We equip workshops that sort bare silicon solar cells by hand. They need a current-voltage (IV) tester that measures one cell at a time under simulated sunlight and shows its grade.

1. Cells: 125 and 156 mm square, 0.2 mm thick, with two front busbars 62.5 or 78 mm apart. Changeover with hand tools.
2. Light: adjustable from 800 to 1,100 W/m². Results are stated at 1,000 W/m² and 25 °C. The light may warm the cell by 1 K at most.
3. Cell current up to 15 A. Contact resistance must not enter the voltage reading.
4. 1,000 cells an hour, laid in by hand, with both hands free when the test starts.
5. No more than 20 N pressing on the cell.
6. The cell lies 700 to 950 mm above the floor.
7. Floor space 800 wide by 750 mm deep, screen excluded. It must roll through a doorway 900 by 2,000 mm, and weigh 160 kg at most.
8. It houses our 19-inch, 4U computer: front 482.6 x 177, case 427 wide and 430 deep, fixing holes 465 x 101.6 mm.
9. It carries our 18.5-inch screen (100 x 100 mm pattern, M4) and a compact keyboard. Both must turn toward the operator and fold away. Leaning hands: 150 N on the keyboard, 200 N on the work surface.
10. Supplies: one 220 V, 50 Hz, 10 A outlet with a C14 inlet; air at 5 to 8 bar, G1/4. Room 15 to 35 °C.
11. Opening a service door must bring everything inside under 60 V within 5 s, mains terminals excepted. No vent may give a direct view of the light source.
12. One technician changes the light source from the rear, with the housing left standing.
13. 150 a year, at a middle price. The maker is a sheet-metal and machining shop with no budget for moulding or casting tools; wiring is done by hand.

# The design

### Why the light has to be a flash

A 156 mm cell weighs 11 g (15.6² x 0.02 cm³ x 2.33) and stores about 8 J/K. At 1,000 W/m² it takes in 24 W and would warm by 3 K each second. A 30 ms flash warms it by 0.1 K, so the 1 K limit rules out steady light.

I estimate that a xenon tube with a 200 mm arc needs up to 45 A. From a 363 V supply that is 16 kW, and the outlet gives 2.2 kW. The energy must be stored:

- Four capacitors of 4,700 µF make 18.8 mF, and hold 1,240 J at 363 V.
- A flash takes 45 A x 0.03 s = 1.35 C, so the bank falls by 72 V to 291 V.
- That is 1.35 C x 327 V = 441 J. A 500 J/s charger restores it in about 1 s, within the 3.6 s that each cell may take.

Four transistors in parallel are to hold the lamp's current steady while the bank falls. They take up the voltage that lamp and ballast leave over. Whether each bears that for 30 ms within its safe operating area must be worked out before release; if not, it takes more transistors or a lower bank voltage.

### Choices that set the layout

| Question | Chosen | Alternative | Why it loses |
|---|---|---|---|
| Arrangement | computer, supply and controls in a cabinet under the cell; column and hood above | tester beside the computer | 650 + 483 = 1,133 mm wide; 800 allowed |
| Direction of light | from above, cell face up | from below, face down | a back contact like the plate chosen below, 7.7 kg, would lie on the cell with 75 N; 20 N allowed |
| Contact drive | air cylinder between two fixed ends | motor and screw | air is there, and no position in between is needed |
| Contact guide | ball rail on a post | the cylinder's own rod | a round rod can turn, and the contacts stand about 150 mm in front of the rail |
| Lamp access | a carrier that slides out to the rear | from below | filter and diffuser lie in the way |

The worktop is at 805 mm and the cell at 821 mm. The hood ends at 1,277 mm, 456 mm above the cell, and the tinted screen on its front leaves 149 mm for hands. The flash supply stands lowest, then the computer, then the controls.

### Touching a cell 0.2 mm thick

The back lies on a lapped, gold-plated brass chuck, 250 x 240 x 15 mm. A 1 mm acetal sheet and insulating bushes separate it from the worktop.

Two upright circuit boards, 1.6 mm thick, stand edge-on over the busbars. Each holds eight spring probes of 1 N, four for current and four for voltage. At 15 A each current probe carries 1.9 A; it is rated for 5 A. The boards slide from 78 to 62.5 mm pitch, with two clamp screws each. An insulated probe in the chuck senses the back, so no contact that carries current is in the voltage reading.

The lift travels 10 mm. The tips start 6 mm above the chuck, so with a cell in place the springs yield 10 - 6 + 0.2 = 4.2 mm of their 6.4 mm. A screw stops the slide there, and the cylinder's surplus force goes into the stop. At 5 bar the 20 mm cylinder with its 10 mm rod would pull 0.785 x (20² - 10²) x 0.5 = 118 N against 16 N. That would also crush a finger under the probes or on that screw, so the regulator is one whose range ends at 2 bar: 0.785 x 300 x 0.2 = 47 N, or 59 N with the weight of the 1.2 kg that moves. Power-driven guards are commonly allowed 75 N. Whether the lift still runs well at that pressure is to be tested. The valve's spring sends the bars up when power fails. A foot pedal, plugged in at the rear, starts the test.

### A lamp house that breathes but does not dazzle

The lamp, its reflector, the spectrum filter and a quartz diffuser ride on one 8 mm plate over a 200 mm square opening. Four mirrors below it return light to the edge of the field. The plate runs in two guides and draws out 287 mm through the column.

A fan blows along the lamp. A baffle and a black pan in front of it block the straight line to the arc. Air leaves through grilles in the column's cover. The lowest direct ray past the carrier reaches that cover at about 1,360 mm, and the grilles end at 1,250 mm.

### Emptying the bank

Both service doors open forced contacts in the two channels of a safety relay. Its dump relay then lays 22 ohm across the bank: 22 x 0.0188 x ln(363/60) = 0.74 s to 60 V. If that path fails, four 33 kilohm bleeders need 8,250 x 0.0188 x 1.8 = 279 s. The bank is charged through the same resistor and the relay's common contact, so if either is open it stays empty. As the relay drops, it cuts the charger's own output off from that resistor, so a 33 kilohm resistor of its own lies across the output. In 5 s it brings up to 5/(33,000 x 1.8) = 84 µF under 60 V. A neon lamp at each opening shows a remaining charge; the one behind the bank's guard still needs a place and leads, and is not drawn.

### Screen and keyboard on the column

Screen and keyboard share a box on two friction hinges at the column's left front corner. It swings through 145° between rubber buffers. The keyboard tray folds up into it, and a magnet holds it. A closed tube along the box's lower edge resists twist.

### Pieces and processes at 150 a year

| Pieces | Material | Process | What it asks of the shape |
|---|---|---|---|
| Cabinet, worktop, column, hood, monitor box | steel DC01, mostly 1.5 mm | laser, bend, weld, powder; side louvres punched | bend radius of one thickness, reliefs at flange ends |
| Castor bars, pads, column feet | S235, 4 to 8 mm | laser; bars and pads tapped | flat outlines |
| Shelves, flash chassis, guards | galvanised DX51D | laser, bend | no welds, so no paint |
| Lift parts | 6061-T6 | milled, anodised; stop block sawn, bare | seats that square the parts |
| Lamp carrier, filter frame | 6061-T6 | laser, anodised | flat |
| Reflector, mirrors | 1050-H14 | laser, bend, polish | flat facets |
| Chuck | brass C360 | milled, lapped, plated | one flat top face |
| Lamp pillars; chuck bushes | PTFE; phenolic laminate | sawn and tapped; turned | round |
| Coil cover | ABS V0 | printed | needs no mould |
| Boards | FR4 | etched, soldered | |

Bought: lamp, capacitors, charger, transistors, resistors, rail, cylinder, valve, probes, fans, tinted screen, hinges, castors, switches and relays.

### Order of assembly

1. Weld and coat the cabinet, worktop, column and hood.
2. Fit the castors. Build the flash supply on its chassis at the bench and slide it in from behind, then the two shelves.
3. Add worktop, column, hood, air parts and lamp carrier.
4. Mount the chuck and check its insulation, then add the lift, set its stop and hang the tinted screen.
5. Fit the computer, then the control plate. Its opening is the way to the front worktop screws and the chuck's terminals, so it closes late.
6. Hang the screen box, the guard's cover and the doors. Test earthing and interlocks, map the light, calibrate.

### Check against the brief

The second discharge path holds up the release, and so do the check of the transistors' safe operating area and the trials of the lift at 2 bar and of the tinted screen.

| Need | Verdict |
|---|---|
| 1 Both cells | met: bar pitch 62.5 to 78 mm, two side stops, with threads for each size |
| 2 Light 800 to 1,100 W/m² | to be tested, with evenness; the bars also cast a shadow |
| 2 Correction to 1,000 W/m² and 25 °C | to be tested; reference cell and infrared thermometer are fitted. The software that turns the result into a grade on the screen isn't in the model and has to be proved too |
| 2 Warming | met by calculation: 0.1 K |
| 3 15 A | to be tested: the 10 A fuse must bear the pulses |
| 3 Contact resistance | met with 156 mm cells: separate sensing on both faces. With 125 mm cells the front probes press 7.75 mm beside the back probe, so its contact is to be tested |
| 4 1,000 an hour | to be tested: recharge takes about 1 s, the rest is handling, under the tinted screen |
| 4 Hands free at the start | met: the rear socket takes a foot pedal, which is bought separately |
| 5 Pressing force | to be tested: 16 x 1 N = 16 N nominal, but such springs commonly vary by a fifth, which makes up to 19.2 N of 20 N. If the measured force is higher, softer probes must go in |
| 6 Cell height | met: 821 mm |
| 7 Floor space | met: about 755 x 675 mm with brake pedals turned out |
| 7 Doorway | met: about 770 mm wide with the screen folded back, 1,700 high |
| 7 Mass | estimates run from 126 to 142 kg; to be weighed. On an uneven floor two diagonal castors can carry it all: 142/2 = 71 kg each. Hands leaning with 350 N over one of them raise that to 71 + 36 = 107 kg, too much for a castor rated 75 kg, so each is rated 125 kg. Its plate is 95 x 67 mm, and the bar above it 96 mm wide |
| 8 Computer | met: 516 x 182 mm bay, standard hole pattern |
| 9 Screen and keyboard fold away | met; folded back, the box reaches about 260 mm past the rear |
| 9 Leaning hands | to be tested. One worktop stiffener alone, loaded at mid-span, reaches 104 MPa (200 x 647/4 over 310 mm³) |
| 10 Supplies | air met: G1/4 inlet with its own regulator, for 10 bar. Mains to be measured: 5.5 A counts rated watts only, and at a power factor of 0.6, usual without correction, it is 5.5/0.6 = 9.2 A of 10 A. Above 10 A the charger needs a corrected input |
| 10 Room to 35 °C | to be tested; a thermostat stops charging if the reflector passes 80 °C |
| 11 Under 60 V | missed after one failure. The bank falls to 60 V in 0.74 s by calculation, but takes up to 5 minutes if the dump path fails, so a second relay must lay its own 22 ohm across the bank. The model doesn't have it: room on the full chassis, the leads and a contact in the reset loop have to be worked out. The decay of the charger's own output is to be tested |
| 11 View of the lamp | met for direct rays. The hood is open below, and without a screen the operator would see the flash reflected from the cell. So a tinted acrylic screen, 490 x 330 x 3 mm, hangs from the hood's front down to 970 mm. From an eye 300 mm before it and 1,550 mm up, the lowest line to the cell crosses it at 1,550 - 729 x 300/382 = 977 mm. A seated operator still sees part of the cell below it, and so does a standing one at that distance with eyes below 821 + 149 x 382/82 = 1,515 mm. The gold chuck reaches 40 mm nearer than the cell: the line to its front edge crosses at 1,550 - 729 x 300/342 = 911 mm, below the screen, so that strip can mirror the flash into the operator's eyes. A matt black film on the strip, not drawn, is to be tried with the screen. Its shade and length are to be tried, as the cell must stay in sight and in reach |
| 12 Lamp change | to be tested: with two plugs and two screws out the carrier slides to its stop, but the reflector's front edge is then still 95 mm inside the hood, and the column's opening is too low to lift it over the lamp there. So the two stop screws must come out as well, and the whole carrier, under 5 kg, is opened on a bench |
| 13 Cost | not costed; no moulds or castings of our own |

The main open risk is striking the lamp. It has only a trigger pulse and a starting wire, with no standby current, which saves a supply but needs a bench trial.

design.py (build123d, millimetres) builds the pieces and their assembly, and ends with product, the parts list, where each made piece names the folder of its shop programs. Its other words: bodies: what moves as one, the first standing still; joins: how the copies of a body hold; joints: a tree, each at 0 in the pose drawn; stops: copies that meet at the end of a range; followers: pushed along until they touch; order: each copy with the way it comes from, and how far; show: about six seconds of the product at work; in_place: wound, tied or threaded where it sits; carries: the load of its use; yearly: how many are made in a year; spec: the ratings, loads, sizes and flows of such a product; drives: what moves each axis; tools: tool points with their payload; harnesses: wires and cables with their ends, holds and runs, cut to length. Part 1 of 7:

FILE: design.py
"""Single solar cell IV tester: a xenon flash over a gold chuck, with two probe bars on an air lift."""
import functools
import math

from build123d import *


X, Y, Z = Vector(1, 0, 0), Vector(0, 1, 0), Vector(0, 0, 1)
UP = (Align.CENTER, Align.CENTER, Align.MIN)
DOWN = (Align.CENTER, Align.CENTER, Align.MAX)
CUT = Mode.SUBTRACT
SIDES = (-1, 1)

# Sheet and holes. Every bend has an inside radius of one thickness.
T = 1.5
T2 = 2
CLEAR = {3: 3.4, 4: 4.5, 5: 5.5, 6: 6.6, 8: 9}
CLINCH_HOLE = {3: 4.2, 4: 5.4, 5: 6.4, 6: 8.7}
PITCH = {3: 0.5, 4: 0.7, 5: 0.8, 6: 1}
RELIEF, LEAD_IN = 1.5, 0.5  # width of a thread's relief; chamfer on a turned end
G18, G18_PITCH = 9.73, 0.907  # G1/8
G14, G14_PITCH = 13.16, 1.337  # G1/4
GROMMET_SEAT, GROMMET_BORE, GROMMET_LIP = 28, 23, 1.5
TIE_MOUNT = (20, 12, 5)
BOND_STUD, BOND_FLANGE = (6, 14), (13, 2)  # the flange gives the lug a bare seat
PILLAR, PILLAR_TAP, D_SUB_H = (8, 6), (4, 8), 6  # terminals of bought units
STRIP_W, STRIP_SUNK, STRIP_PROUD = 14, 4, 1.5  # their insulating strip
C14_HOUSING = (29, 21, 20)  # of a mains inlet in a metal case
HOSE_D, FITTING_H, HOSE_GROMMET = 6, 19, (16, 8, 1)  # the grommet's seat, bore and lip

# Cabinet. Its panels share one datum: the floor under the middle of the lower front.
HALF, DEPTH = 325, 550
INNER = HALF - T
BASE_Z, CABINET_TOP = 100, 765
CHIN_Z, NOSE_Y, NOSE_Z, BROW_Y = 510, -90, (592, 615), -62
BROW_FLANGE, TOP_FLANGE, REAR_FLANGE = 22, 27, 30
JAMB = HALF - REAR_FLANGE
BAY_HALF, BAY_Z, BAY_DEPTH = 258, (315, 497), 30
BAY_MID = sum(BAY_Z) / 2
RACK_HOLES, RACK_CLEAR = (465, 101.6), 450  # IEC 60297, 19 inch, 4U
VENT, VENT_PITCH, VENT_COUNT, VENT_Z = (30, 4), (52, 8), (9, 15), 204
LOUVRE, LOUVRE_Y, LOUVRE_Z, LOUVRE_PITCH, LOUVRES = (80, 12, 5), 445, 194, 22.5, 18
RATING_PLATE, RATING_AT = (85, 55, 0.5), (480, 715)
CASTOR_X, CASTOR_Y = 275, (39, 475)
CASTOR_TURN = (-25, 0, 15, 100)  # front left, rear left, front right, rear right
CASTOR_BAR, CASTOR_BAR_WAY = (96, 546, 8), 14  # the hole clears the nut under the charger's ear
SILL_TOP, HEADER_Z = 170, 735
PORT_Z, INLET_X, EARTH_X, PEDAL_X = 136, -190, -135, -90
AIR_SET_AT, AIR_SET_HOLES, HOSE_PORT_Y = (360, 650), (56, 16), 265  # outside the left wall, so that the bowl drains clear of the electrics
LEDGE_IN, LEDGE_Y, LEDGE_Z = 268, (35, 400), (316, 520)
SHELF_HALF, SHELF_Y, SHELF_SCREWS = 290, (35, 470), (558, 280)
DOOR_GAP, DOOR_DEPTH, DOOR_HINGE_Z, LOCK_AT = 3, 13.5, (260, 645), (-268, 452)
KEEPER, KEEPER_Z = (40, 18, 100), (LOCK_AT[1], 250, 615)
INTERLOCK_X, INTERLOCK_Z, INTERLOCK_SET = -282, (690, 1000), 20  # the switch's mouth stands so far from the door
INTERLOCK_CASE, INTERLOCK_SCREWS, INTERLOCK_POLES = (30, 60), (22, 32), 6  # square and long; the screws' pitch and place; the terminals' pitch
TONGUE, TONGUE_FOOT, TONGUE_STUDS, TONGUE_PLAY = (13, 44), (18, 32), (20, 10), 2  # the studs' pitch and place
DOOR_FAN = (100, 255)

# Control plate: u to the right, v up the console's slope.
PANEL, PANEL_Z, PANEL_SCREWS, PANEL_OPENING = (370, 114), 684, (350, 96), (320, 98)
STOP_AT, KEY_AT, PILOT_AT = (-120, 0), (129, -22), (129, 26)
KEY_BEZEL, KEY_BARREL = (28, 10), (15, 14)  # across and high
BUTTON_HOLE, PILOT_HOLE = 22.3, 16.2  # IEC 60947-5-1
PILOT_LENS, PILOT_RIM = 13, (14.4, 1)  # the rim keeps the lens behind the bezel
DISPLAY_V, DISPLAY_WINDOW, DISPLAY_BOARD, DISPLAY_HOLES = 12, (112, 42), (130, 65), (122, 56)
KEYS_U, KEYS_V, KEY_BOARD, KEY_BOSS_U = (-50, -25, 25, 50), -35, (140, 22), (-64, 0, 64)
KEY_HOLE = 7
BOSS_H = 6
KEY_PLUGS = {"keys": (-12.5, 0)}
DISPLAY_HEADER, DISPLAY_HEADER_AT = (33, 9, 9), (38, -26)

# Worktop, column and hood
TOP_Z, TOP_BEVEL = 805, (18, 16)
TOP_SCREW_X, TOP_SCREW_Y = 310, (40, 270, 470)
STIFFENER, STIFFENER_Y = (2 * INNER, 40, 20), (55, 235)
BOND_AT = (508, 776)
LEAD_HOLE_Y, CABLE_WAY, RISER_AT = 326, (160, 80, 20), (200, 400)
COLUMN_Y, HEIGHT, COLUMN_BEVEL, CAP_LIP_Z = 350, 1700, (45, 40), 1635
COLUMN_MID = (COLUMN_Y + DEPTH) / 2
FOOT, PAD, FOOT_BOLT_X, FOOT_BOLTS = (60, 190, 4), (60, 190, 8), 279, 130
COVER_HINGE_Z, COVER_LOCK_Z = (930, 1510), 1220
COVER_KEEPER_Z = (COVER_LOCK_Z, 900, 1540)
COVER_VENTS = (160, 1200)  # pitch and height: too low for a view of the lamp through the hatch
COLUMN_PORTS = ((-295, 892), (-40, 865), (60, 1400), (-190, 1660))  # monitor leads, air hoses, thermometer lead, lamp fan's lead
VALVE_AT, VALVE_HOLES, VALVE_STUD = (-100, 980), ((-8, -9), (8, -9)), (3, 25)  # inside the column
HOOD_HALF, HOOD_Y, HOOD_Z, HOOD_BEVEL = 250, -50, 1277, (77, 85)
HOOD_SCREW_X, HOOD_SCREW_Z = 233, (1310, 1500, 1650)
FLASH_SCREEN, FLASH_SCREEN_PITCH, FLASH_SCREEN_EDGE = (490, 330, 3), 150, 10  # its screws' pitch, and their distance from its upper edge

# Optics, about the beam's axis
BEAM_Y, DECK_Z, APERTURE = 110, 1460, 200
CARRIER_HALF, CARRIER_Y, CARRIER_T, CARRIER_SCREWS = 200, (-145, 225), 8, (360, 210)  # the screws' pitch and place
RUNWAY, RUNWAY_Y, RUNWAY_PLAY = 320, 73, (0.5, 1)  # length and middle of the carrier's guides; play beside and above it
RUNWAY_LIP, RUNWAY_TAB, RUNWAY_TENONS = 10, (28, 12), (12, 130)  # the tenons' length and pitch
LAMP_FAN_H = 88  # over the deck, in line with the reflector's open end
TRAP, TRAP_MOUTH, TRAP_NOTCH, BAFFLE = (200, 150), (140, 100), (12, 20), (150, 120)  # the baffle is larger than the mouth and covers the fan
TRAP_STANDOFF, TRAP_THREADS = (7, 12), (10, 9)  # across flats and long; lengths of its male and female M4
HATCH = (410, 170)
GLASS, GLASS_T, GASKET_T = 220, 3, 2
STACK = 10  # the sponge gaskets are squeezed by a third, which takes about 350 N
GASKET_FIT = (STACK - 2 * GLASS_T) / 3
FILTER_FRAME, SPACER_D, SPACER_PITCH = (242, 242, 3), 8, 120
LAMP_H, LAMP_D, LAMP_BODY, LAMP_CAP = 104, 10, 270, (7, 35)
ARC, STARTING_WIRE, STARTING_LOOPS = 200, 0.4, 5
COLLAR, COLLAR_BORE, COLLAR_TAP, COLLAR_SCREW_Z = (14, 26), (7.1, 12), (4, 7), 6
LAMP_HOLDER_X, LAMP_HOLDER, LAMP_HOLDER_TAPS = 144, (22, 95), ((5, 14), (4, 11))  # threads below and above
CLIP_T, CLIP_BASE, CLIP_JAWS = 0.4, (-5, 11), (4.5, 11)  # a lamp clip's sheet, and its ends from the screw
CLIP_JAW = ((4.2, 15.5), (2.3, 12.5), (3.6, 9), (2.3, 5.5), (4.5, CLIP_T))  # lead-in, nose, seat, waist and foot
REFLECTOR, REFLECTOR_L, REFLECTOR_SCREWS = ((143, 0), (124, 0), (124, 26), (85, 104), (35, 144)), 256, (200, 270)
MIRROR, MIRROR_OFF, MIRROR_STUDS = (230, 115), 117, (150, 13)  # at this height the mirrors add as much at the field's edge as the slant takes away
TRIGGER, TRIGGER_AT, CARRIER_EARTH, THERMOSTAT_X = (70, 50, 45), (110, 188), (42, 200), -70
COIL_COVER_Z, COIL_COVER_WALL, COIL_COVER_PLAY, COIL_COVER_NOTCH = (40, 60), 2, 0.3, 7
COIL_COVER_BOSS, COIL_COVER_Y, COIL_COVER_TAP = 8, -16, (3, 7)
INDICATOR, INDICATOR_BEZEL, INDICATOR_NUT, INDICATOR_X = (10, 25), (13, 6), (13, 3), -50  # across and long; its place beside the coil
THERMOMETER_Z, THERMOMETER_TILT, THERMOMETER_ARM, THERMOMETER_SCREWS = 1320, 22, 40, (26, 26)

# Chuck and lift
CHUCK, CHUCK_Y, CHUCK_CHAMFER, INSULATOR_T = (250, 240, 15), 112, 1, 1
CHUCK_TOP = TOP_Z + INSULATOR_T + CHUCK[2]
CHUCK_SCREWS = ((-113, -105), (0, -105), (113, -105), (-113, 66), (113, 66))
BUSH_SEAT, BUSH_HOLE, BUSH_FLANGE, BUSH_BORE, BUSH_PLAY = (13, 7.5), 6, 2, 4.2, 0.2
BUSH_SHANK = CHUCK[2] - BUSH_SEAT[1] - 0.5
LIFT_Y, LIFT_BASE = 188, (130, 112, 8)  # the base's front edge is the cell's rear stop
LIFT_Z = CHUCK_TOP + LIFT_BASE[2]
# From here on y and z count from the middle of that base's upper front edge.
BASE_SCREWS = ((-57, 9), (57, 9), (-57, 35), (57, 35))
POST, POST_Y, POST_SCREWS = (42, 15, 231), 94, 26
POST_SEAT, SEAT_RELIEF, SEAT_PLAY = 1.5, 6, 0.1
RAIL, RAIL_HOLES = (42, 9.5, 190), (23, 40, 5)  # miniature wide rail, size 15, tapped from its back
CARRIAGE, CARRIAGE_HOLES, CARRIAGE_CAP, CARRIAGE_WIPER = (60, 16, 57), (45, 35), 6.5, 2
WIPER_SCREWS = (51, 9.5)
SLIDE, SLIDE_Z = (60, 39, 68), 127
SLIDE_Y = POST_Y - CARRIAGE[1] - SLIDE[1]
SLIDE_UNDER = SLIDE_Z - SLIDE[2] / 2
CROSSBAR, CROSSBAR_SCREWS, CLAMP_SCREWS = (96, 8, 68), 54, (72, 46)
CROSSBAR_STEP = 1.5
HOLDER_Y = SLIDE_Y - CROSSBAR[1]
CYLINDER, CYLINDER_AT, CYLINDER_HOLES, PORTS_Z, PORT_Y = (30, 80), (21, 57), 20, (10, 73), 3
STROKE, BORE, ROD_D, AIR_BAR = 10, 20, 10, 2
BUTTON, BUTTON_THREAD = (12, 8, 3), (6, 9)  # head across flats, neck, height of each
T_SLOT = ((9, 0, 2.9), (15, 2.9, 3.2))  # width, start and height of its neck and head
ROD_AT = (CYLINDER_AT[0], CYLINDER_AT[1] - SLIDE_Y)
STOP_BLOCK, STOP_BLOCK_AT, STOP_BLOCK_SCREWS = (28, 25, 74), (-14, 55), 16
BAR_PITCH, BAR_PITCH_SMALL = 78, 62.5  # busbars of 156 and 125 cells
BAR_SET = (BAR_PITCH - BAR_PITCH_SMALL) / 2
BAR, BAR_Z, BAR_REAR, BOARD_T = (130, 48), 19, 5, 1.6
BAR_SCREWS = ((-25, 7), (-8, 7), (-16, 38))  # from the crossbar's face and the bar's lower edge
BAR_TERMINALS = ((-40, 34), (-40, 20))
PROBE_PAIRS, PROBE_GAP = (-112, -98, -83, -62), 5.5
PROBES = [y + side * PROBE_GAP / 2 for y in PROBE_PAIRS for side in SIDES]
PROBE_D, PROBE_IN, PROBE_OUT, PLUNGER_OUT, PROBE_TRAVEL = 2.4, 26, 12, 9, 6.4
PROBE_BARREL, PROBE_WAIST, PLUNGER_D = (2, 33), (0.06, 6), 1.5
PRESS_RING, PRESS_RING_Z = 0.08, (-9, -8)  # the receptacle's
HOLDER, CHEEK = (-13, 11, 8), (32, 70)  # the holder's edges from the bar, its thickness; the cheek's depth and height
HOLDER_TOP, HOLDER_LIP, CHEEK_ROOT = SLIDE_Z - BAR_Z + CROSSBAR[2] / 2, 3, 6.5
HOLDER_SLOTS = [[((CLAMP_SCREWS[0] - BAR_PITCH) / 2 + x, SLIDE_Z - BAR_Z + side * CLAMP_SCREWS[1] / 2) for x in (0.25, BAR_SET - 0.25)] for side in SIDES]
CELLS, CELL_STOP_Y = (156, 125), (-22, 48)  # the two side stops have a pair of threads for each size of cell
CHUCK_LUG_Y, CHUCK_WAY = 9, 20
CHUCK_STANDOFF = (8, 20)  # across flats and long
SLEEVE_SEAT, SLEEVE_PILOT, SLEEVE_FLANGE, SLEEVE_SHANK = (5, 12), (4.8, 12.6), (10, 8), (5.05, 11)  # across and long
SENSE_HOLE, SENSE_PROUD, SENSE_DOME = 3.2, 0.25, 2  # the cell's edge slides up the dome of the back probe
REFERENCE, REFERENCE_AT, REFERENCE_SCREWS = (52, 40, 6), (98, 99), 40
# Blind threads: size and depth
CHUCK_TAP, REFERENCE_TAP, POST_TAP, RAIL_TAP, CROSSBAR_TAP, BAR_TAP = (5, 9), (3, 7), (5, 15), (4, 7), (5, 10), (3, 7.5)
STOP_TAP, STROKE_TAP, MAGNET_TAP = (4, 9), (6, 15), (4, 9)
SLIDE_COUNTERBORE, POST_COUNTERBORE = (8, 8), (8, 4.5)

# Monitor station: x along the box, y to its rear, z from its underside, about the hinge pin.
SWING, STATION_Y, STATION_Z, STATION_HINGE_Z = 43, 352, 810, (80, 404)
SWING_ENDS, BUFFER = (-90, 55), (20, 11)  # swung back, a buffer fills the gap between box and column
FRONT_BUFFER_AT, REAR_BUFFER_X, SWING_STOP, SWING_STOP_T = (-58, 468), -150, (-20, -70), 8  # the stop's face ends at these places along the box's side
BOX_X, BOX_Y, BOX_H = (-456, -3), (-75, -5.5), 484
BOX_MID, BOX_W = sum(BOX_X) / 2, BOX_X[1] - BOX_X[0]
FRAME_Z, FRAME_RIM, FRAME_SCREW_Z, FRAME_SCREW_Y = 188, 9, (225, 445), -65
MONITOR, MONITOR_Z, SCREEN, BEZEL_T, VESA = (440, 282, 66), 335, (410, 232), 1.5, 100  # VESA MIS-D
LINER_Y, LINER_Z, LINER_SCREW_Z, LINER_HOLE = -38, (18, 186), (52, 127), (-133, 66, 50)
BOX_SILL, EAR_ROOM = 46, (13, 46)
BOX_BEAM = (-25, 40)  # its front and top
BOX_PORT, SOCKET_BAY = (-25, 98), ((-60, 40), -85, 30)
PIVOT, STOP_ARM, TRAY_L, TRAY_LIP, TRAY_HEEL = (-64, 11), 24, 175, 12, 6
TRAY_EAR = ((11, 0), (11, 36), (-12, 36), (-60, 13))  # corners of the tray's sides, from the pivot
PIVOT_PLATE, TRAY_PLAY, TRAY_BORE = (16, 38, 6), 1, 8.3
TRAY_GAP = T + PIVOT_PLATE[2] + TRAY_PLAY
TRAY_PIN, TRAY_PIN_THREAD, TRAY_PIN_NECK, TRAY_PIN_HEAD = (8, T + 2 * TRAY_PLAY), (5, 7), (4, 0.8), (10, 3)  # across and long
FINGER_HOLE, FINGER_HOLE_AT = (50, 20), (-80, -222)
MAGNET, MAGNET_AT, MAGNET_POST_D = (18, 5), (-30, 175), 12
KEYBOARD, KEYBOARD_AT = (312, 150), (-278, -160)
MOUSE_AT, FENCE, FENCE_SCREWS = (-64, -125), (96, 28, 14), (66, 44)
REAR_FENCE_H = 26  # it reaches over the mouse's centre of mass
MOUSE = ((-44, 28, 15), (-34, 45, 24), (-12, 52, 32), (12, 52, 34), (34, 41, 27), (44, 20, 16))  # place, width and height of its sections
MOUSE_SEAM, MOUSE_WHEEL = ((-46, 6), (-4, 18), (46, 1)), (-24, 0, 25)

# Computer, about the middle of its front in the cabinet's face
PC, PC_FACE, PC_EARS = (427, 430, 177), 20, 482.6
PC_CHIN = (32, 4)  # height and slope of the band under the drive door
PC_PANEL_HALF, HANDLE_X, HANDLE, HANDLE_BAR, HANDLE_FOOT = 195, 218, (18, 32, 164), 7, 12
PC_DOOR_X, PC_DOOR_Z, PC_DOOR_T, PC_LOCK = (-36, 191), (-48, 75), 5, (82, 56)
PC_WINDOWS = (((0, -30), (103, -30), (51, 58), (0, 58)), ((163, -30), (172, -30), (172, 58), (113, 58)))
PC_PORTS = {"mains": (175, 0, -55), "usb": (85, -2, -55), "video": (55, -2, -55), "serial": (0, -2, -55), "card": (-115, -2, 0)}

# Flash supply, on the chassis' face
CHASSIS_Z = BASE_Z + T2 + CASTOR_BAR[2] + T2
CHASSIS_HALF, CHASSIS_Y, CHASSIS_SCREWS = 285, (30, 490), (550, 300)
CHASSIS_MID = sum(CHASSIS_Y) / 2
BANK_AT, BANK_PITCH, BANK_H, CRADLE, CRADLE_SCREWS = (-92, 88), 82, 46, (336, 110, 70), (164, 60)
BUSBAR = (20, 6)
BLEEDER, BLEEDER_OFF, BLEEDER_LUG = (10, 48, 9), 20, (12, 0.5)
CHARGER_BLEEDER_LUG = (9, 32.5)  # across, and its reach from the terminal to the resistor
CHARGER, CHARGER_AT = (210, 130, 80), (-138, 372)
FUSES, FUSES_AT, FUSE_CAP, FUSE_CAPS = (64, 32, 26), (16, 404), (12, 4), (17, 18)  # the caps' pitch and height; they face the door
SINK, SINK_AT, SINK_FINS, SINK_SCREWS = (120, 150, 40), (153, 150), (16, 7), (136, 110)
SINK_BASE, SINK_WALL, FIN_T, SINK_ROUND = 8, 4, 3, 1
MOSFETS, MOSFET_X, MOSFET_PITCH = 4, 8, 28  # their screws fall between the fins
PASS_BOARD, PASS_HOLE, PASS_PLUGS = (110, 146), 4.3, {"gate": (-42, 53)}
PASS_LUGS = {"LAMP-": (45, -28), "SOURCE": (-45, 0), "BANK+": (-15, 65)}
RESISTOR, BALLAST_AT, DUMP_AT = (120, 40, 26), (155, 265), (155, 320)
RELAY, RELAY_AT = (48, 36, 44), (-10, 287)
SHUNT, SHUNT_AT = (64, 24, 14), (52, 305)
CHASSIS_STUDS = (548, 330)
REGULATOR_BOARD, REGULATOR_AT = (140, 80), (120, 400)
REGULATOR_PLUGS = {"control": (62, 0), "gate": (-12, -33), "shunt": (12, -33), "bank": (-48, -24), "trigger": (-48, 28), "charger": (-14, 33)}  # J1 onward
GUARD_HALF, GUARD_Y, GUARD_H, GUARD_SCREWS = 262, (62, 458), 110, (440, 420)
GUARD_NOTCH, GUARD_NOTCH_Y, GUARD_WINDOW = (60, 20), 385, (31, 23)  # for the leads at the right end, and the charger's plug at the left
GUARD_T, GUARD_SLOT, GUARD_SLOT_PITCH, GUARD_SLOTS = 1, (70, 6), 16, (30, 24)  # slots in the guard's front and in its cover
GUARD_HATCH, GUARD_COVER = (198, 232), (215, 205)  # half the width, and the front edge
COVER_PINS, COVER_SCREWS = (300, 215), (414, 80)  # pitch and place of each pair; the screws are higher than the sill
COVER_PIN, COVER_PIN_THREAD, COVER_PIN_NECK, COVER_PIN_HEAD = (8, 1.3), (4, 6), (3.1, 0.8), (12, 3)  # across and long
EAR, STANDOFF_H = 8, 10

# Controls and air, on the upper shelf
SHELF_TOP = LEDGE_Z[1] + T
LOAD_BOARD, LOAD_AT = (160, 120), (-60, 130)
LOAD_PLUGS = {"timing": (72, -30), "bias": (54, 46), "cell": (24, 46), "sense": (-16, 52), "reference": (-36, 52), "thermometer": (72, -8), "card": (-66, -10)}  # J1 onward
TIMING_BOARD, TIMING_AT = (160, 100), (150, 130)
TIMING_PLUGS = {"power": (56, 42), "valve": (36, 42), "pedal": (24, 42), "reed": (12, 42), "flash": (72, 0), "load": (-72, -20), "serial": (-40, 40),
                "display": (-38, -40), "keys": (18, -42), "pilot": (40, -42)}  # J1 onward
DISPLAY_PINS = "0V +5V CONTRAST RS RW E D0 D1 D2 D3 D4 D5 D6 D7 CS1 RESET CS2 CS3 BIAS LIGHT"
BIAS_AT = (-120, 275)
GEAR_Y, GEAR_PLATE, GEAR_SCREW_X = 380, (310, 208), (-130, 0, 130)  # an arm passes on its right, from the door to the boards
DIN_X, DIN_L, DIN_H, DUCT_H, DIN_SCREWS = -105, 300, 105, (18, 192), 284  # EN 60715, 35 x 7.5
DUCT, DUCT_SLOT, DUCT_PITCH = (25, 40), (8, 26), 20
DEVICES = {  # width, height, depth, nose, shoulder, poles in a row
    "Breaker": (35.6, 85, 68, 45, 44, 2),
    "Mains filter": (40, 90, 60, 60, 40, 3),
    "Control supply": (40, 90, 100, 70, 60, 4),
    "Contactor": (22.5, 90, 100, 60, 55, 4),
    "Safety relay": (22.5, 100, 115, 80, 60, 4),
    "Terminal": (8.2, 64, 45, 40, 36, 1),
    "End clamp": (8, 45, 30, 30, 20, 0),
}
TERMINAL_BAR = (5, 0.5, 9)  # width, depth under the case's face, length of a clamp
TERMINAL_NETS, TERMINAL_PITCH = ("ARMED", "+24V", "0V", "COM", "L", "N", "PE", "L2", "N2"), 8.3  # COM is the coils' 0 V; L2 and N2 lie behind the contactors
CLIP_H, MOUTH, MOUTH_H = 5.5, 4.2, 28
TIERS = {"Terminal": (10, 17, 24, 31), "Safety relay": (MOUTH_H, 17)}  # heights of their rows of poles

# Braked swivel castor
CASTOR_D = 75  # wheel diameter
CASTOR_W = 32  # tread width
CASTOR_CROWN = 9  # radius of the tread's shoulders
CASTOR_H = 100  # total height, floor to plate top
CASTOR_PL = 95  # plate length
CASTOR_PW = 67  # plate width
CASTOR_PT = 2.5  # plate thickness
CASTOR_HX = 75  # bolt holes apart, along the plate's length
CASTOR_HY = 45  # bolt holes apart, along its width
CASTOR_HOLE = 8.2  # bolt hole
CASTOR_OFF = 30  # axle behind the swivel axis
CASTOR_HUB = 38  # hub length, between the fork's legs
CASTOR_AXLE = 8  # axle bolt
CASTOR_T = 2.5  # fork sheet thickness
CASTOR_EYE = 30  # width of a leg round the axle
CASTOR_PEDAL = ((-13, -2), (-30, -1), (-46, -13))  # the brake pedal's bends and tip, from its rivet
CASTOR_SHOE = (-18, -11.2)  # the brake shoe's nose, likewise
CASTOR_RACE = 50  # diameter of the swivel bearing
CASTOR_RH = 9  # height of the swivel bearing
PEDAL_RIVET = (-CASTOR_OFF - 15, 0, CASTOR_D - CASTOR_H + 5)

# Friction hinge
HINGE_L = 40  # length along the pin
HINGE_W = 40  # width, open flat
HINGE_T = 5  # leaf thickness
HINGE_K = 11  # barrel diameter
HINGE_PIN = 5  # pin diameter
HINGE_SPLIT = 24.8  # length of the fixed leaf's barrel
HINGE_PX = 25  # screw pitch across the pin
HINGE_PY = 25  # screw pitch along the pin
HINGE_HOLE = 4.3  # screw hole
HINGE_SINK = 8.6  # countersink diameter

# Emergency stop button
STOP_D = 22  # threaded body in the hole
STOP_COLLAR = 29.5  # collar diameter
STOP_COLLAR_H = 7  # collar height
STOP_HEAD = 40  # mushroom head diameter
STOP_HEAD_H = 15  # head height
STOP_RISE = 28  # head's top above the panel
STOP_ARROWS = 23  # circle of the arrows on the head
STOP_TRAVEL = 5  # travel to the latch
STOP_PANEL = 2  # panel thickness that it is drawn for
STOP_NECK = 17  # length of the threaded body
STOP_COUPLING = (13, 5)  # where the contact blocks screw onto it, and their thread's depth
STOP_NUT = 29  # fixing ring diameter
STOP_NUT_H = 6  # fixing ring height
STOP_DEEP = 47  # depth behind the panel's front
STOP_BLOCK_W = 10  # width of one contact block
STOP_BLOCK_L = 38  # length of the contact blocks
STOP_BLOCKS = 2  # contact blocks side by side
STOP_SCREW = 5.5  # head of a terminal screw, turned from behind

# Cam lock
LOCK_D = 19  # barrel's thread
LOCK_FLAT = 16  # barrel across its two flats
LOCK_L = 16  # barrel length under the head
LOCK_HEAD = 23  # head diameter
LOCK_HEADH = 2.5  # head height
LOCK_PLUG = 13  # plug diameter
LOCK_AF = 22  # nut across flats
LOCK_NUT = 3  # nut thickness
LOCK_DOOR = 2  # door thickness that the nut is drawn for
LOCK_CAM = 35  # cam length from the plug's axis
LOCK_CAMW = 16  # cam width
LOCK_CAMT = 2  # cam thickness
LOCK_SCREW = 8  # cam screw's head, across flats
LOCK_KEYW = 7.5  # key blade width
LOCK_KEYL = 16  # key blade length in the plug

# Fan
FAN_S = 120  # side of the square frame
FAN_T = 25  # depth of the frame
FAN_P = 105  # pitch of the four screw holes
FAN_HOLE = 4.3  # screw hole
FAN_FL = 4  # thickness of each of the two flanges
FAN_BORE = 115.6  # air duct's inner diameter
FAN_HUB = 42  # rotor hub's diameter
FAN_BLADES = 7  # blades
FAN_ARMS = 4  # struts that hold the motor
FAN_ARM = 3.4  # depth of the struts
FAN_WIRE = 1.5  # lead's outer diameter
FAN_GUARD = 1.6  # wire of the finger guard
FAN_GUARD_RISE = 3  # by which its spokes are cranked away from the blades
FAN_RINGS = range(10, 60, 7)  # radii of its rings
DUST_BASE, DUST_MAT, DUST_WALL = 3, 4, 1.5  # thicknesses of the dust filter's base, mat and cap
DUST_BARB = (50, 0.8, 1.5)  # length, reach and height of the cap's four barbs
DUST_GRID = (9.5, 1.5, 12)  # pitch, bar and number of its openings each way

# Flash capacitor
CAPACITOR_D = 76  # can
CAPACITOR_H = 143  # can height
CAPACITOR_P = 32  # terminal pitch
CAPACITOR_T = 6  # terminal thread
CAPACITOR_POST, CAPACITOR_STUD = (16, 6), (12, 16)  # across and long
CAPACITOR_SLEEVE = 0.5  # wall of its insulating sleeve
CAPACITOR_DISC, CAPACITOR_COLLAR = (56, 2), (16, 1.8)  # the shoulder washer under the can, across and long

# Lamp transistor, SOT-227
MOSFET = (38, 25, 12)  # length, width, height to the terminals
MOSFET_BASE, MOSFET_CASE = 2, 22  # base plate's thickness, case's length
MOSFET_HOLES, MOSFET_HOLE = 30, 4.3  # mounting holes, apart and across
MOSFET_PINS = (15, 12.7)  # terminal pitches
MOSFET_TAB, MOSFET_TAP = (7, 8, 0.8), (4, 5)  # a terminal, and the thread under it

# Bias supply
BIAS_L = 215  # length
BIAS_W = 115  # width
BIAS_H = 30  # height
BIAS_HOLES = [[-75.0, -25.0], [-75.0, 25.0], [75.0, -25.0], [75.0, 25.0]]  # threaded holes in the base, x and y
BIAS_THREAD = 4  # their thread
BIAS_SCREW_IN = 4  # how deep a screw may enter the base
BIAS_ENDS = 9  # screw terminals
BIAS_PITCH = 9.5  # terminals, centre to centre
BIAS_STEP = 17  # length of the terminals' end
BIAS_EDGE = BIAS_L / 2 - BIAS_STEP  # the case ends here, and the terminals begin
BIAS_ROW, BIAS_SEAT = 3 + (BIAS_ENDS * BIAS_PITCH - BIAS_W) / 2, 17  # middle and height of their row
BIAS_STRIP, BIAS_BARRIER = 15, 8  # depth of their strip, and height of its barriers
BIAS_VENTS = (23, 2)  # ventilation slots along and across
BIAS_VENT_X = -8.5  # middle of the ventilation slots

# Mains inlet
INLET_W = 50  # overall width
INLET_H = 51.5  # overall height
INLET_CORE = 31  # width of the flange without its screw lugs
INLET_T = 3  # flange thickness
INLET_CUT_W = 27.5  # cut-out width
INLET_CUT_H = 47.5  # cut-out height
INLET_CUT_R = 2  # largest corner radius of the cut-out
INLET_SCREWS = [-20, 20]  # screws from the middle, along x
INLET_SCREW = 3.4  # screw hole, countersunk for M3
INLET_INLET_Y = -13.5  # middle of the inlet from the middle of the cut-out
INLET_FUSE_Y = 0.3  # middle of the fuse drawer
INLET_SWITCH_Y = 14  # middle of the switch
INLET_TILT = 9  # the rocker's tilt to either side
INLET_BEHIND = 24  # depth of the body behind the panel's outside
INLET_TAB = 4.8  # tab width, 0.8 thick
INLET_TAB_L = 8  # tab length

# Air valve
VALVE_DEEP = 8  # thread depth
VALVE_BODY = 60  # length of the metal body
VALVE_TALL = 27  # the body, from port face to port face
VALVE_W = 18  # thickness
VALVE_OUTLETS = [-9.5, 9.5]  # outlets A and B along x
VALVE_SUPPLY = 0  # supply P along x
VALVE_EXHAUSTS = [-16, 16]  # exhausts R and S along x
VALVE_PILOT = 12  # length of the pilot block by the coil
VALVE_COVER = 5  # length of the block at the other end
VALVE_COIL = 26  # coil, length and height
VALVE_HOLE = 3.3  # mounting hole

# Pedal socket
PEDAL_RING = 2  # pins on the circle
PEDAL_PC = 7.6  # pins' circle
PEDAL_PIND = 2  # pin diameter
PEDAL_THREAD = 16  # thread, pitch 1 mm
PEDAL_FRONT = 11.5  # from the panel's back to the front end
PEDAL_FLANGE = 19  # flange diameter
PEDAL_FT = 2.5  # flange thickness
PEDAL_REAR = 16  # diameter behind the flange
PEDAL_BACK = 7.5  # from the panel's back to the insert's end
PEDAL_CUP = 4.5  # length of the solder cups
PEDAL_L = 23.5  # length overall
PEDAL_INSIDE = 13.2  # bore for the plug
PEDAL_NUT = 18  # nut across flats
PEDAL_NUTT = 2  # nut thickness

# Lamp house thermostat
THERMOSTAT_BRIM = (17, 1.5)  # the sensing cap's brim, across and high
THERMOSTAT_CAP_H = 4.5  # top of the cap's collar
THERMOSTAT_BODY = (15, 11)  # across and high
THERMOSTAT_T = 0.6  # sheet of the cap and the bracket
THERMOSTAT_TAB, THERMOSTAT_TABS = (0.8, 6.3, 9), 12  # tabs to DIN 46244, and their pitch
THERMOSTAT_EAR, THERMOSTAT_STUDS = 8, 24  # the bracket's ears, across and apart


def facing(at, way, across=None):
    """A place whose z points along way."""
    return Location(Plane(origin=at, z_dir=way, x_dir=across or (Y if abs(way.X) > 0.9 else X)))


def grid(dx, dy, nx=2, ny=2):
    return [Pos((i - (nx - 1) / 2) * dx, (j - (ny - 1) / 2) * dy) for i in range(nx) for j in range(ny)]


def pair(dx):
    return grid(dx, 0, 2, 1)


def on(bases, places):
    """Each of the places, on each of the bases."""
    return [base * place for base in (bases if isinstance(bases, list) else [bases]) for place in places]


def raised(places, by):
    return [place * Pos(0, 0, by) for place in places]


def behind(places, by):
    """The same places on the far face of what is so thick."""
    return [place * Pos(0, 0, -by) * Rot(180, 0, 0) for place in places]


def block(xs, ys, zs, mode=Mode.ADD):
    with Locations((sum(xs) / 2, sum(ys) / 2, sum(zs) / 2)):
        Box(abs(xs[1] - xs[0]), abs(ys[1] - ys[0]), abs(zs[1] - zs[0]), mode=mode)


def span(size, middle=0):
    return middle - size / 2, middle + size / 2


def barrel(d, z0, z1, mode=Mode.ADD):
    with Locations((0, 0, (z0 + z1) / 2)):
        Cylinder(d / 2, abs(z1 - z0), mode=mode)


def hexagon(flats, z0, z1, mode=Mode.ADD):
    with BuildSketch(Plane.XY.offset(z0)) as section:
        RegularPolygon(flats / 2, 6, major_radius=False)
    extrude(section.sketch, z1 - z0, mode=mode)


def holes(places, d, depth=T2):
    """Holes that enter at the places, against their z."""
    with Locations(*places):
        Cylinder(d / 2, depth, align=DOWN, mode=CUT)


def drilled(places, d, depth):
    """Blind holes that end in the drill's point."""
    holes(places, d, depth)
    with Locations(*behind(places, depth)):
        Cone(d / 2, 0, 0.3 * d, align=UP, mode=CUT)


def tapped(places, d, depth):
    """Blind threads, drilled three pitches deeper."""
    holes(places, d, depth)
    drilled(places, d - PITCH[d], depth + 3 * PITCH[d])


def thread_root(d):
    return round(d - 1.25 * PITCH[d], 1)


def folded(points, t=T):
    """The section of a bent sheet. One face follows the points, and the metal lies to their left."""
    line = [Vector(*p) for p in points]
    ways = [(b - a).normalized() for a, b in zip(line, line[1:])]
    left = [Z.cross(way) for way in ways]
    other = [p + (a + b) * (t / (1 + a.dot(b))) for p, a, b in zip(line, left[:1] + left, left + left[-1:])]
    with BuildSketch() as section:
        Polygon(*[(p.X, p.Y) for p in line + other[::-1]], align=None)
        for k in range(1, len(line) - 1):
            radii = (2 * t, t) if ways[k - 1].cross(ways[k]).Z > 0 else (t, 2 * t)
            for corner, radius in zip((line[k], other[k]), radii):
                fillet(section.vertices().sort_by_distance(corner)[0], radius)
    return section.sketch


def flange(a, b, inward, up, leg, t=T):
    """Folds a square flange from the sheet's edge a-b (the outside corner), with a relief at each end."""
    a, b = Vector(a), Vector(b)
    plane = Plane(origin=(a + b) / 2, x_dir=inward, z_dir=inward.cross(up))
    with Locations(Location(plane)):
        block((0, 2.5 * t), (0, t), span((b - a).length + 6 * t), CUT)
    extrude(plane * folded([(0, leg), (0, 0), (3 * t, 0)], t), (b - a).length / 2, both=True)


def pan(plane, width, height, legs):
    """A sheet on the plane, with flanges along its z at the left, right, bottom and top."""
    with Locations(Location(plane)):
        Box(width, height, T, align=UP)
    edges = ((-plane.x_dir, width, height), (plane.x_dir, width, height), (-plane.y_dir, height, width), (plane.y_dir, height, width))
    for (out, across, length), leg in zip(edges, legs):
        if leg:
            middle, half = plane.origin + out * (across / 2), out.cross(plane.z_dir) * (length / 2 - 2.5 * T)
            flange(middle - half, middle + half, -out, plane.z_dir, leg)


# Standard fasteners: head or body across, its height, and the key
CAP_HEAD = {3: (5.5, 3, 2.5), 4: (7, 4, 3), 5: (8.5, 5, 4), 6: (10, 6, 5), 8: (13, 8, 6)}
BUTTON_HEAD = {3: (5.7, 1.65, 2), 4: (7.6, 2.2, 2.5), 5: (9.5, 2.75, 3), 6: (10.5, 3.3, 4)}
SUNK_HEAD = {3: (6.72, 1.86, 2), 4: (8.96, 2.48, 2.5), 5: (11.2, 3.1, 3), 8: (17.92, 4.96, 5)}
HEX_HEAD = {6: (10, 4)}
NUT = {3: (5.5, 2.4), 4: (7, 3.2), 5: (8, 4.7), 6: (10, 5.2), 8: (13, 6.8)}
THIN_NUT = {6: (10, 3)}
NYLON_RING = {3: (5.2, 4), 4: (6.6, 5)}
WASHER, WIDE_WASHER = {4: (4.3, 9, 0.8)}, {4: (4.3, 12, 1)}  # bore first
FLANGE_NUT = {4: (10, 4.5), 5: (11.8, 5), 6: (14.2, 6)}
CLINCH_BODY = {3: (6.3, 1.5), 4: (7.9, 2), 5: (8.7, 2), 6: (11, 4)}


@functools.cache
def make_fastener(name):
    kind, size = name.split(" M")
    d, length = (int(n) for n in (size + "x0").split("x")[:2])
    with BuildPart() as part:
        if kind in ("ISO4032", "ISO4035", "ISO10511"):
            flats, height = (THIN_NUT if kind == "ISO4035" else NUT)[d]
            hexagon(flats, 0, height)
            if kind == "ISO10511":
                barrel(NYLON_RING[d][0], height, NYLON_RING[d][1])
            Hole(d / 2)
        elif kind == "DIN6923":
            across, height = FLANGE_NUT[d]
            barrel(across, 0, 1.8)
            chamfer(part.edges().sort_by(Axis.Z)[-1], 0.8)
            hexagon(NUT[d][0], 0, height)
            Hole(d / 2)
        elif kind in ("ISO7089", "ISO7093"):
            bore, across, height = (WASHER if kind == "ISO7089" else WIDE_WASHER)[d]
            barrel(across, 0, height)
            Hole(bore / 2)
        elif kind == "CLINCH":
            barrel(CLINCH_BODY[d][0], 0, CLINCH_BODY[d][1])
            barrel(CLINCH_HOLE[d], -0.9, 0)
            Hole(d / 2)
        elif kind == "STANDOFF":
            barrel(CLINCH_HOLE[d], 0, length)
            Hole(d / 2)
        elif kind == "STUD":
            barrel(d, 0, length)
        else:
            barrel(d, -length, 0)
            chamfer(part.edges().sort_by(Axis.Z)[0], 0.1 * d)
            if kind == "ISO4026":
                hexagon(d / 2, -0.5 * length, 0, CUT)
            elif kind == "ISO4017":
                hexagon(HEX_HEAD[d][0], 0, HEX_HEAD[d][1])
            elif kind == "ISO10642":
                head, height, key = SUNK_HEAD[d]
                Cone(d / 2, head / 2, height, align=DOWN)
                hexagon(key, -0.7 * height, 0, CUT)
            else:
                head, height, key = (CAP_HEAD if kind == "ISO4762" else BUTTON_HEAD)[d]
                barrel(head, 0, height)
                fillet(part.edges().sort_by(Axis.Z)[-1], (0.1 if kind == "ISO4762" else 0.85) * height)
                hexagon(key, 0.4 * height, height, CUT)
    return part.part


# Catalogue units

def make_castor_plate():
    with BuildPart() as plate:
        with Locations((0, 0, -CASTOR_PT / 2)):
            Box(CASTOR_PL, CASTOR_PW, CASTOR_PT)
        fillet(plate.edges().filter_by(Axis.Z), 2.5 * CASTOR_PT)
        with GridLocations(CASTOR_HX, CASTOR_HY, 2, 2):
            Hole(CASTOR_HOLE / 2)
        with Locations((0, 0, -CASTOR_PT)):  # upper ball race
            Cone(0.36 * CASTOR_RACE, 0.46 * CASTOR_RACE, 0.45 * CASTOR_RH, rotation=(180, 0, 0), align=UP)
        floor = CASTOR_PT + CASTOR_RH + CASTOR_T
        with Locations((0, 0, -floor / 2 - 0.2)):  # king pin, riveted under the fork
            Cylinder(CASTOR_AXLE / 2 + 1, floor + 0.4 - CASTOR_PT)
        with Locations((0, 0, -floor - 0.2)):
            Cone(0.8 * CASTOR_AXLE + 1, 0.6 * CASTOR_AXLE, 0.3 * CASTOR_AXLE, rotation=(180, 0, 0), align=UP)
        Cylinder(0.8 * CASTOR_AXLE, CASTOR_PT, mode=CUT)  # the pin's head lies sunk in the plate
    return plate.part


def make_castor_fork():
    top, axle = -CASTOR_PT - CASTOR_RH, CASTOR_D / 2 - CASTOR_H
    with BuildPart() as fork:
        with BuildSketch(Plane.YZ):  # bent sheet: a crown and two legs
            with Locations((0, top - CASTOR_H)):
                RectangleRounded(CASTOR_HUB + 2 * CASTOR_T, 2 * CASTOR_H, 2.5 * CASTOR_T)
                RectangleRounded(CASTOR_HUB, 2 * CASTOR_H - 2 * CASTOR_T, 1.5 * CASTOR_T, mode=CUT)
        extrude(amount=2 * CASTOR_D, both=True)
        with BuildSketch(Plane.XZ):  # outline from the side
            with Locations((-CASTOR_OFF, axle)):
                Circle(CASTOR_EYE / 2)
            with Locations((0, top - CASTOR_RH / 2)):
                Rectangle(CASTOR_RACE, CASTOR_RH)
            with Locations(PEDAL_RIVET[::2]):
                Circle(5)
            make_hull()
        extrude(amount=CASTOR_D, both=True, mode=Mode.INTERSECT)
        with Locations((-CASTOR_RACE / 2 - CASTOR_D, 0, top)):  # the crown is open above the pedal
            Box(2 * CASTOR_D, CASTOR_HUB, 6 * CASTOR_T, mode=CUT)
        with Locations((0, 0, top)):  # lower ball race
            Cone(CASTOR_RACE / 2, 0.46 * CASTOR_RACE, 0.5 * CASTOR_RH, align=UP)
        with Locations((0, 0, top)):
            Cylinder(CASTOR_AXLE / 2 + 1.1, 3 * CASTOR_RH, mode=CUT)
        with Locations(Location((-CASTOR_OFF, 0, axle), (90, 0, 0))):
            Cylinder(CASTOR_AXLE / 2, CASTOR_HUB + 2 * CASTOR_T + 1.6 * CASTOR_AXLE)
        for side in (-1, 1):  # bolt head and nut
            with BuildSketch(Plane((-CASTOR_OFF, side * (CASTOR_HUB / 2 + CASTOR_T), axle), (1, 0, 0), (0, side, 0))):
                RegularPolygon(0.8 * CASTOR_AXLE, 6, major_radius=False)
            extrude(amount=0.65 * CASTOR_AXLE)
        with Locations(Location(PEDAL_RIVET, (90, 0, 0))):
            Cylinder(2.5, CASTOR_HUB + 2 * CASTOR_T + 2)  # the pedal's rivet
    return fork.part


def make_castor_wheel():
    with BuildPart() as wheel:
        with Locations(Location((-CASTOR_OFF, 0, CASTOR_D / 2 - CASTOR_H), (90, 0, 0))):
            Cylinder(CASTOR_D / 2, CASTOR_W)
        fillet(wheel.edges().filter_by(GeomType.CIRCLE), CASTOR_CROWN)
        for side in (-1, 1):
            with Locations(Location((-CASTOR_OFF, side * CASTOR_W / 2, CASTOR_D / 2 - CASTOR_H), (90, 0, 0))):
                Cylinder(0.38 * CASTOR_D, 0.06 * CASTOR_W, mode=CUT)  # the rim lies in from the tread
                Cylinder(0.33 * CASTOR_D, 0.6 * CASTOR_W, mode=CUT)
        with Locations(Location((-CASTOR_OFF, 0, CASTOR_D / 2 - CASTOR_H), (90, 0, 0))):
            Cylinder(0.9 * CASTOR_AXLE + 2, CASTOR_HUB - 0.4)
            Cylinder(CASTOR_AXLE / 2 + 0.1, 2 * CASTOR_HUB, mode=CUT)
    return wheel.part


def make_castor_pedal():
    rivet = Plane.XZ.shift_origin(PEDAL_RIVET)
    with BuildPart() as pedal:
        with BuildSketch(rivet):
            Circle(4)
            with Locations(CASTOR_PEDAL[0]):
                Circle(CASTOR_T / 2)
            make_hull()
            SlotCenterPoint((CASTOR_SHOE[0], -6.5), CASTOR_SHOE, 5)  # it meets the tread when the pedal is down
        extrude(amount=CASTOR_HUB / 2 - 0.4, both=True)
        extrude(rivet * folded(CASTOR_PEDAL[::-1], CASTOR_T), CASTOR_HUB / 2 - 0.4, both=True)  # tread plate for the foot
        with Locations(Location(rivet)):
            Cylinder(2.6, 2 * CASTOR_HUB, mode=CUT)
    return pedal.part


def hinge_leaf(side, low, high):
    """A leaf whose barrel reaches from low to high along the pin."""
    inner = HINGE_K / 2 + 0.3
    with BuildPart() as leaf:
        with Locations((side * (HINGE_W / 2 + inner) / 2, 0, HINGE_T / 2)):
            Box(HINGE_W / 2 - inner, HINGE_L, HINGE_T)
        fillet(leaf.edges().filter_by(Axis.Z).sort_by(lambda e: side * e.center().X)[-2:], 3)
        chamfer(leaf.faces().sort_by(Axis.Z)[-1].edges().sort_by(lambda e: side * e.center().X)[1:], 0.6)
        with Locations((side * (inner + 0.1) / 2, (low + high) / 2, HINGE_T / 2)):
            Box(inner + 0.1, high - low, HINGE_T)
        with Locations(Location((0, (low + high) / 2, HINGE_K / 2), (90, 0, 0))):
            Cylinder(HINGE_K / 2, high - low)
            Cylinder(HINGE_PIN / 2 + 0.02, high - low, mode=CUT)
        with Locations((side * HINGE_PX / 2, -HINGE_PY / 2, HINGE_T), (side * HINGE_PX / 2, HINGE_PY / 2, HINGE_T)):
            CounterSinkHole(HINGE_HOLE / 2, HINGE_SINK / 2, counter_sink_angle=90)
    return leaf.part


def make_hinge_fixed_leaf():
    return hinge_leaf(-1, -HINGE_L / 2, HINGE_SPLIT - HINGE_L / 2)


def make_hinge_moving_leaf():
    return hinge_leaf(1, HINGE_SPLIT - HINGE_L / 2 + 0.2, HINGE_L / 2)


def make_hinge_pin():
    with BuildPart() as pin:
        with Locations(Location((0, 0, HINGE_K / 2), (90, 0, 0))):
            Cylinder(HINGE_PIN / 2, HINGE_L - 1)  # held in the fixed leaf; the moving one rubs on it
    return pin.part


def make_stop_body():
    with BuildPart() as body:
        Cylinder(STOP_COLLAR / 2, STOP_COLLAR_H, align=UP)
        fillet(body.edges().group_by(Axis.Z)[-1], 1.2)
        barrel(STOP_D, -STOP_NECK, 0)
        with Locations((0, 0, STOP_COLLAR_H)):
            Cylinder(0.41 * STOP_D + 0.15, 2 * STOP_TRAVEL + 2, mode=CUT)  # the head's stem slides here
    return body.part


def make_stop_head():
    with BuildPart() as head:
        with Locations((0, 0, STOP_RISE - STOP_HEAD_H / 2)):
            Cylinder(STOP_HEAD / 2, STOP_HEAD_H)
        fillet(head.edges().group_by(Axis.Z)[-1], STOP_HEAD_H / 3)
        fillet(head.edges().group_by(Axis.Z)[0], 1.5)
        with Locations((0, 0, STOP_COLLAR_H - 0.8)):
            Cylinder(0.41 * STOP_D, STOP_RISE - STOP_COLLAR_H - 2, align=UP)
        with BuildSketch(Plane.XY.offset(STOP_RISE)):  # arrows that show the way to turn
            for turn in (0, 120, 240):
                SlotArc(CenterArc((0, 0), STOP_ARROWS / 2, turn, 70), 2.5)
            with PolarLocations(STOP_ARROWS / 2, 3):
                RegularPolygon(3.5, 3, rotation=30)
        extrude(amount=-0.7, mode=CUT)
    return head.part


def make_stop_nut():
    with BuildPart() as nut:
        with Locations((0, 0, -STOP_PANEL - STOP_NUT_H / 2)):
            Cylinder(STOP_NUT / 2, STOP_NUT_H)
            with PolarLocations(STOP_NUT / 2, 12):
                Cylinder(0.05 * STOP_NUT, STOP_NUT_H, mode=CUT)
            Cylinder(STOP_D / 2, STOP_NUT_H, mode=CUT)
    return nut.part


def make_stop_contacts():
    top = -STOP_COUPLING[0]
    with BuildPart() as contacts:
        with Locations((0, 0, top - 3)):
            Box(STOP_COLLAR, STOP_COLLAR, 6)  # coupling on the body's end
        fillet(contacts.edges().filter_by(Axis.Z), 2)
        barrel(STOP_D, top - STOP_COUPLING[1], top, CUT)
        with Locations((0, 0, (top - 6 - STOP_DEEP) / 2)):
            with GridLocations(STOP_BLOCK_W, 0, STOP_BLOCKS, 1):
                Box(STOP_BLOCK_W - 0.3, STOP_BLOCK_L, STOP_DEEP + top - 6)
        with GridLocations(STOP_BLOCK_W, STOP_BLOCK_L, STOP_BLOCKS, 2), Locations((0, 0, 8 - STOP_DEEP)):
            Box(4.5, 12, 4.5, mode=CUT)  # the wire goes in at the block's end
        with GridLocations(STOP_BLOCK_W, STOP_BLOCK_L - 10, STOP_BLOCKS, 2), Locations((0, 0, -STOP_DEEP)):
            barrel(STOP_SCREW + 1, 0, 3, CUT)
            barrel(STOP_SCREW, 1, 3)  # terminal screw, sunk
            block(span(STOP_SCREW), span(1), (0, 1.8), CUT)
    return contacts.part

def make_lock_barrel():
    with BuildPart() as barrel:
        Cylinder(LOCK_D / 2, LOCK_L, align=DOWN)
        Box(LOCK_D, LOCK_FLAT, 2 * LOCK_L, mode=Mode.INTERSECT)
        Cylinder(LOCK_HEAD / 2, LOCK_HEADH, align=UP)
        chamfer(barrel.edges().group_by(Axis.Z)[-1], 0.4 * LOCK_HEADH)
        Cylinder(LOCK_PLUG / 2 + 0.05, 3 * LOCK_L, mode=CUT)
    return barrel.part


def make_lock_plug():
    root = -LOCK_L - 0.2  # the cam's near side
    with BuildPart() as plug:
        with Locations((0, 0, LOCK_HEADH)):
            Cylinder(LOCK_PLUG / 2, LOCK_HEADH + LOCK_L + 0.2, align=DOWN)
            Box(2.3, LOCK_KEYW + 0.3, 2 * LOCK_KEYL + 1, mode=CUT)  # keyway
        with BuildSketch(Plane.XY.offset(root - LOCK_CAMT)):
            Circle(LOCK_CAMW / 2)
            Rectangle(LOCK_CAM, LOCK_CAMW, align=(Align.MIN, Align.CENTER))
        extrude(amount=LOCK_CAMT)
        fillet(plug.edges().filter_by(Axis.Z).group_by(Axis.X)[-1], 3)
        with BuildSketch(Plane.XY.offset(root - 5.5)):
            RegularPolygon(LOCK_SCREW / 2, 6, major_radius=False)
        extrude(amount=5.5 - LOCK_CAMT)  # the cam's screw
    return plug.part


def make_lock_nut():
    with BuildPart() as nut:
        with BuildSketch(Plane.XY.offset(-LOCK_DOOR - LOCK_NUT)):
            RegularPolygon(LOCK_AF / 2, 6, major_radius=False)
            Circle(LOCK_D / 2 + 0.05, mode=CUT)
        extrude(amount=LOCK_NUT)
    return nut.part


def make_fan_frame():
    with BuildPart() as frame:
        with BuildSketch(Plane.XY, Plane.XY.offset(FAN_T - FAN_FL)):
            RectangleRounded(FAN_S, FAN_S, (FAN_S - FAN_P) * 0.42)
        extrude(amount=FAN_FL)
        with Locations((0, 0, FAN_T / 2)):
            Cylinder(FAN_S / 2 - 0.2, FAN_T)
            Cylinder(FAN_BORE / 2, FAN_T, mode=CUT)
        with Locations((0, 0, FAN_ARM / 2)):
            Cylinder(FAN_HUB / 2, FAN_ARM)  # motor's base, with the circuit board inside
        reach = (FAN_BORE + 1 - FAN_HUB) / 2 + 1
        for k in range(FAN_ARMS):
            with Locations(Location((0, 0, 0), (0, 0, 360 / FAN_ARMS * k - 90)) * Location((FAN_HUB / 2 - 1 + reach / 2, 0, FAN_ARM / 2))):
                Box(reach, 2 * FAN_WIRE + 1.4, FAN_ARM)
        with Locations(*[(x, y, FAN_T / 2) for x in (-FAN_P / 2, FAN_P / 2) for y in (-FAN_P / 2, FAN_P / 2)]):
            Cylinder(FAN_HOLE / 2, FAN_T, mode=CUT)
        with Locations((0, -FAN_HUB / 2 + 1 - FAN_S / 2, FAN_WIRE / 2)):
            Box(2 * FAN_WIRE + 0.1, FAN_S, FAN_WIRE + 0.1, mode=CUT)  # the leads' channel, out through the flange
    return frame.part


def make_fan_rotor():
    low, high = FAN_ARM + 0.4, FAN_T - 0.5
    tall, tip = high - low - 0.8, FAN_BORE / 2 - 0.012 * FAN_S - 0.1
    with BuildPart() as blade:
        for r, lean in ((FAN_HUB / 2 - 0.6, 48), (tip + 2, 28)):
            c, s = math.cos(math.radians(lean)), math.sin(math.radians(lean))
            half = tall / s / 2 * 0.94
            with BuildSketch(Plane((r, 0, (low + high) / 2), (0, c, s), (1, 0, 0))):
                with BuildLine():
                    ThreePointArc((-half, 0), (0, half * 0.14 + 0.5 + FAN_S / 150), (half, 0))
                    ThreePointArc((half, 0), (0, half * 0.14), (-half, 0))
                make_face()
        loft()
        with Locations((0, 0, (low + high) / 2)):
            Cylinder(tip, high - low, mode=Mode.INTERSECT)
    with BuildPart() as rotor:
        with Locations((0, 0, (low + high) / 2)):
            Cylinder(FAN_HUB / 2, high - low)
        fillet(rotor.edges().group_by(Axis.Z)[-1], FAN_HUB * 0.04)
        for k in range(FAN_BLADES):
            add(blade.part.rotate(Axis.Z, 360 / FAN_BLADES * k))
    return rotor.part
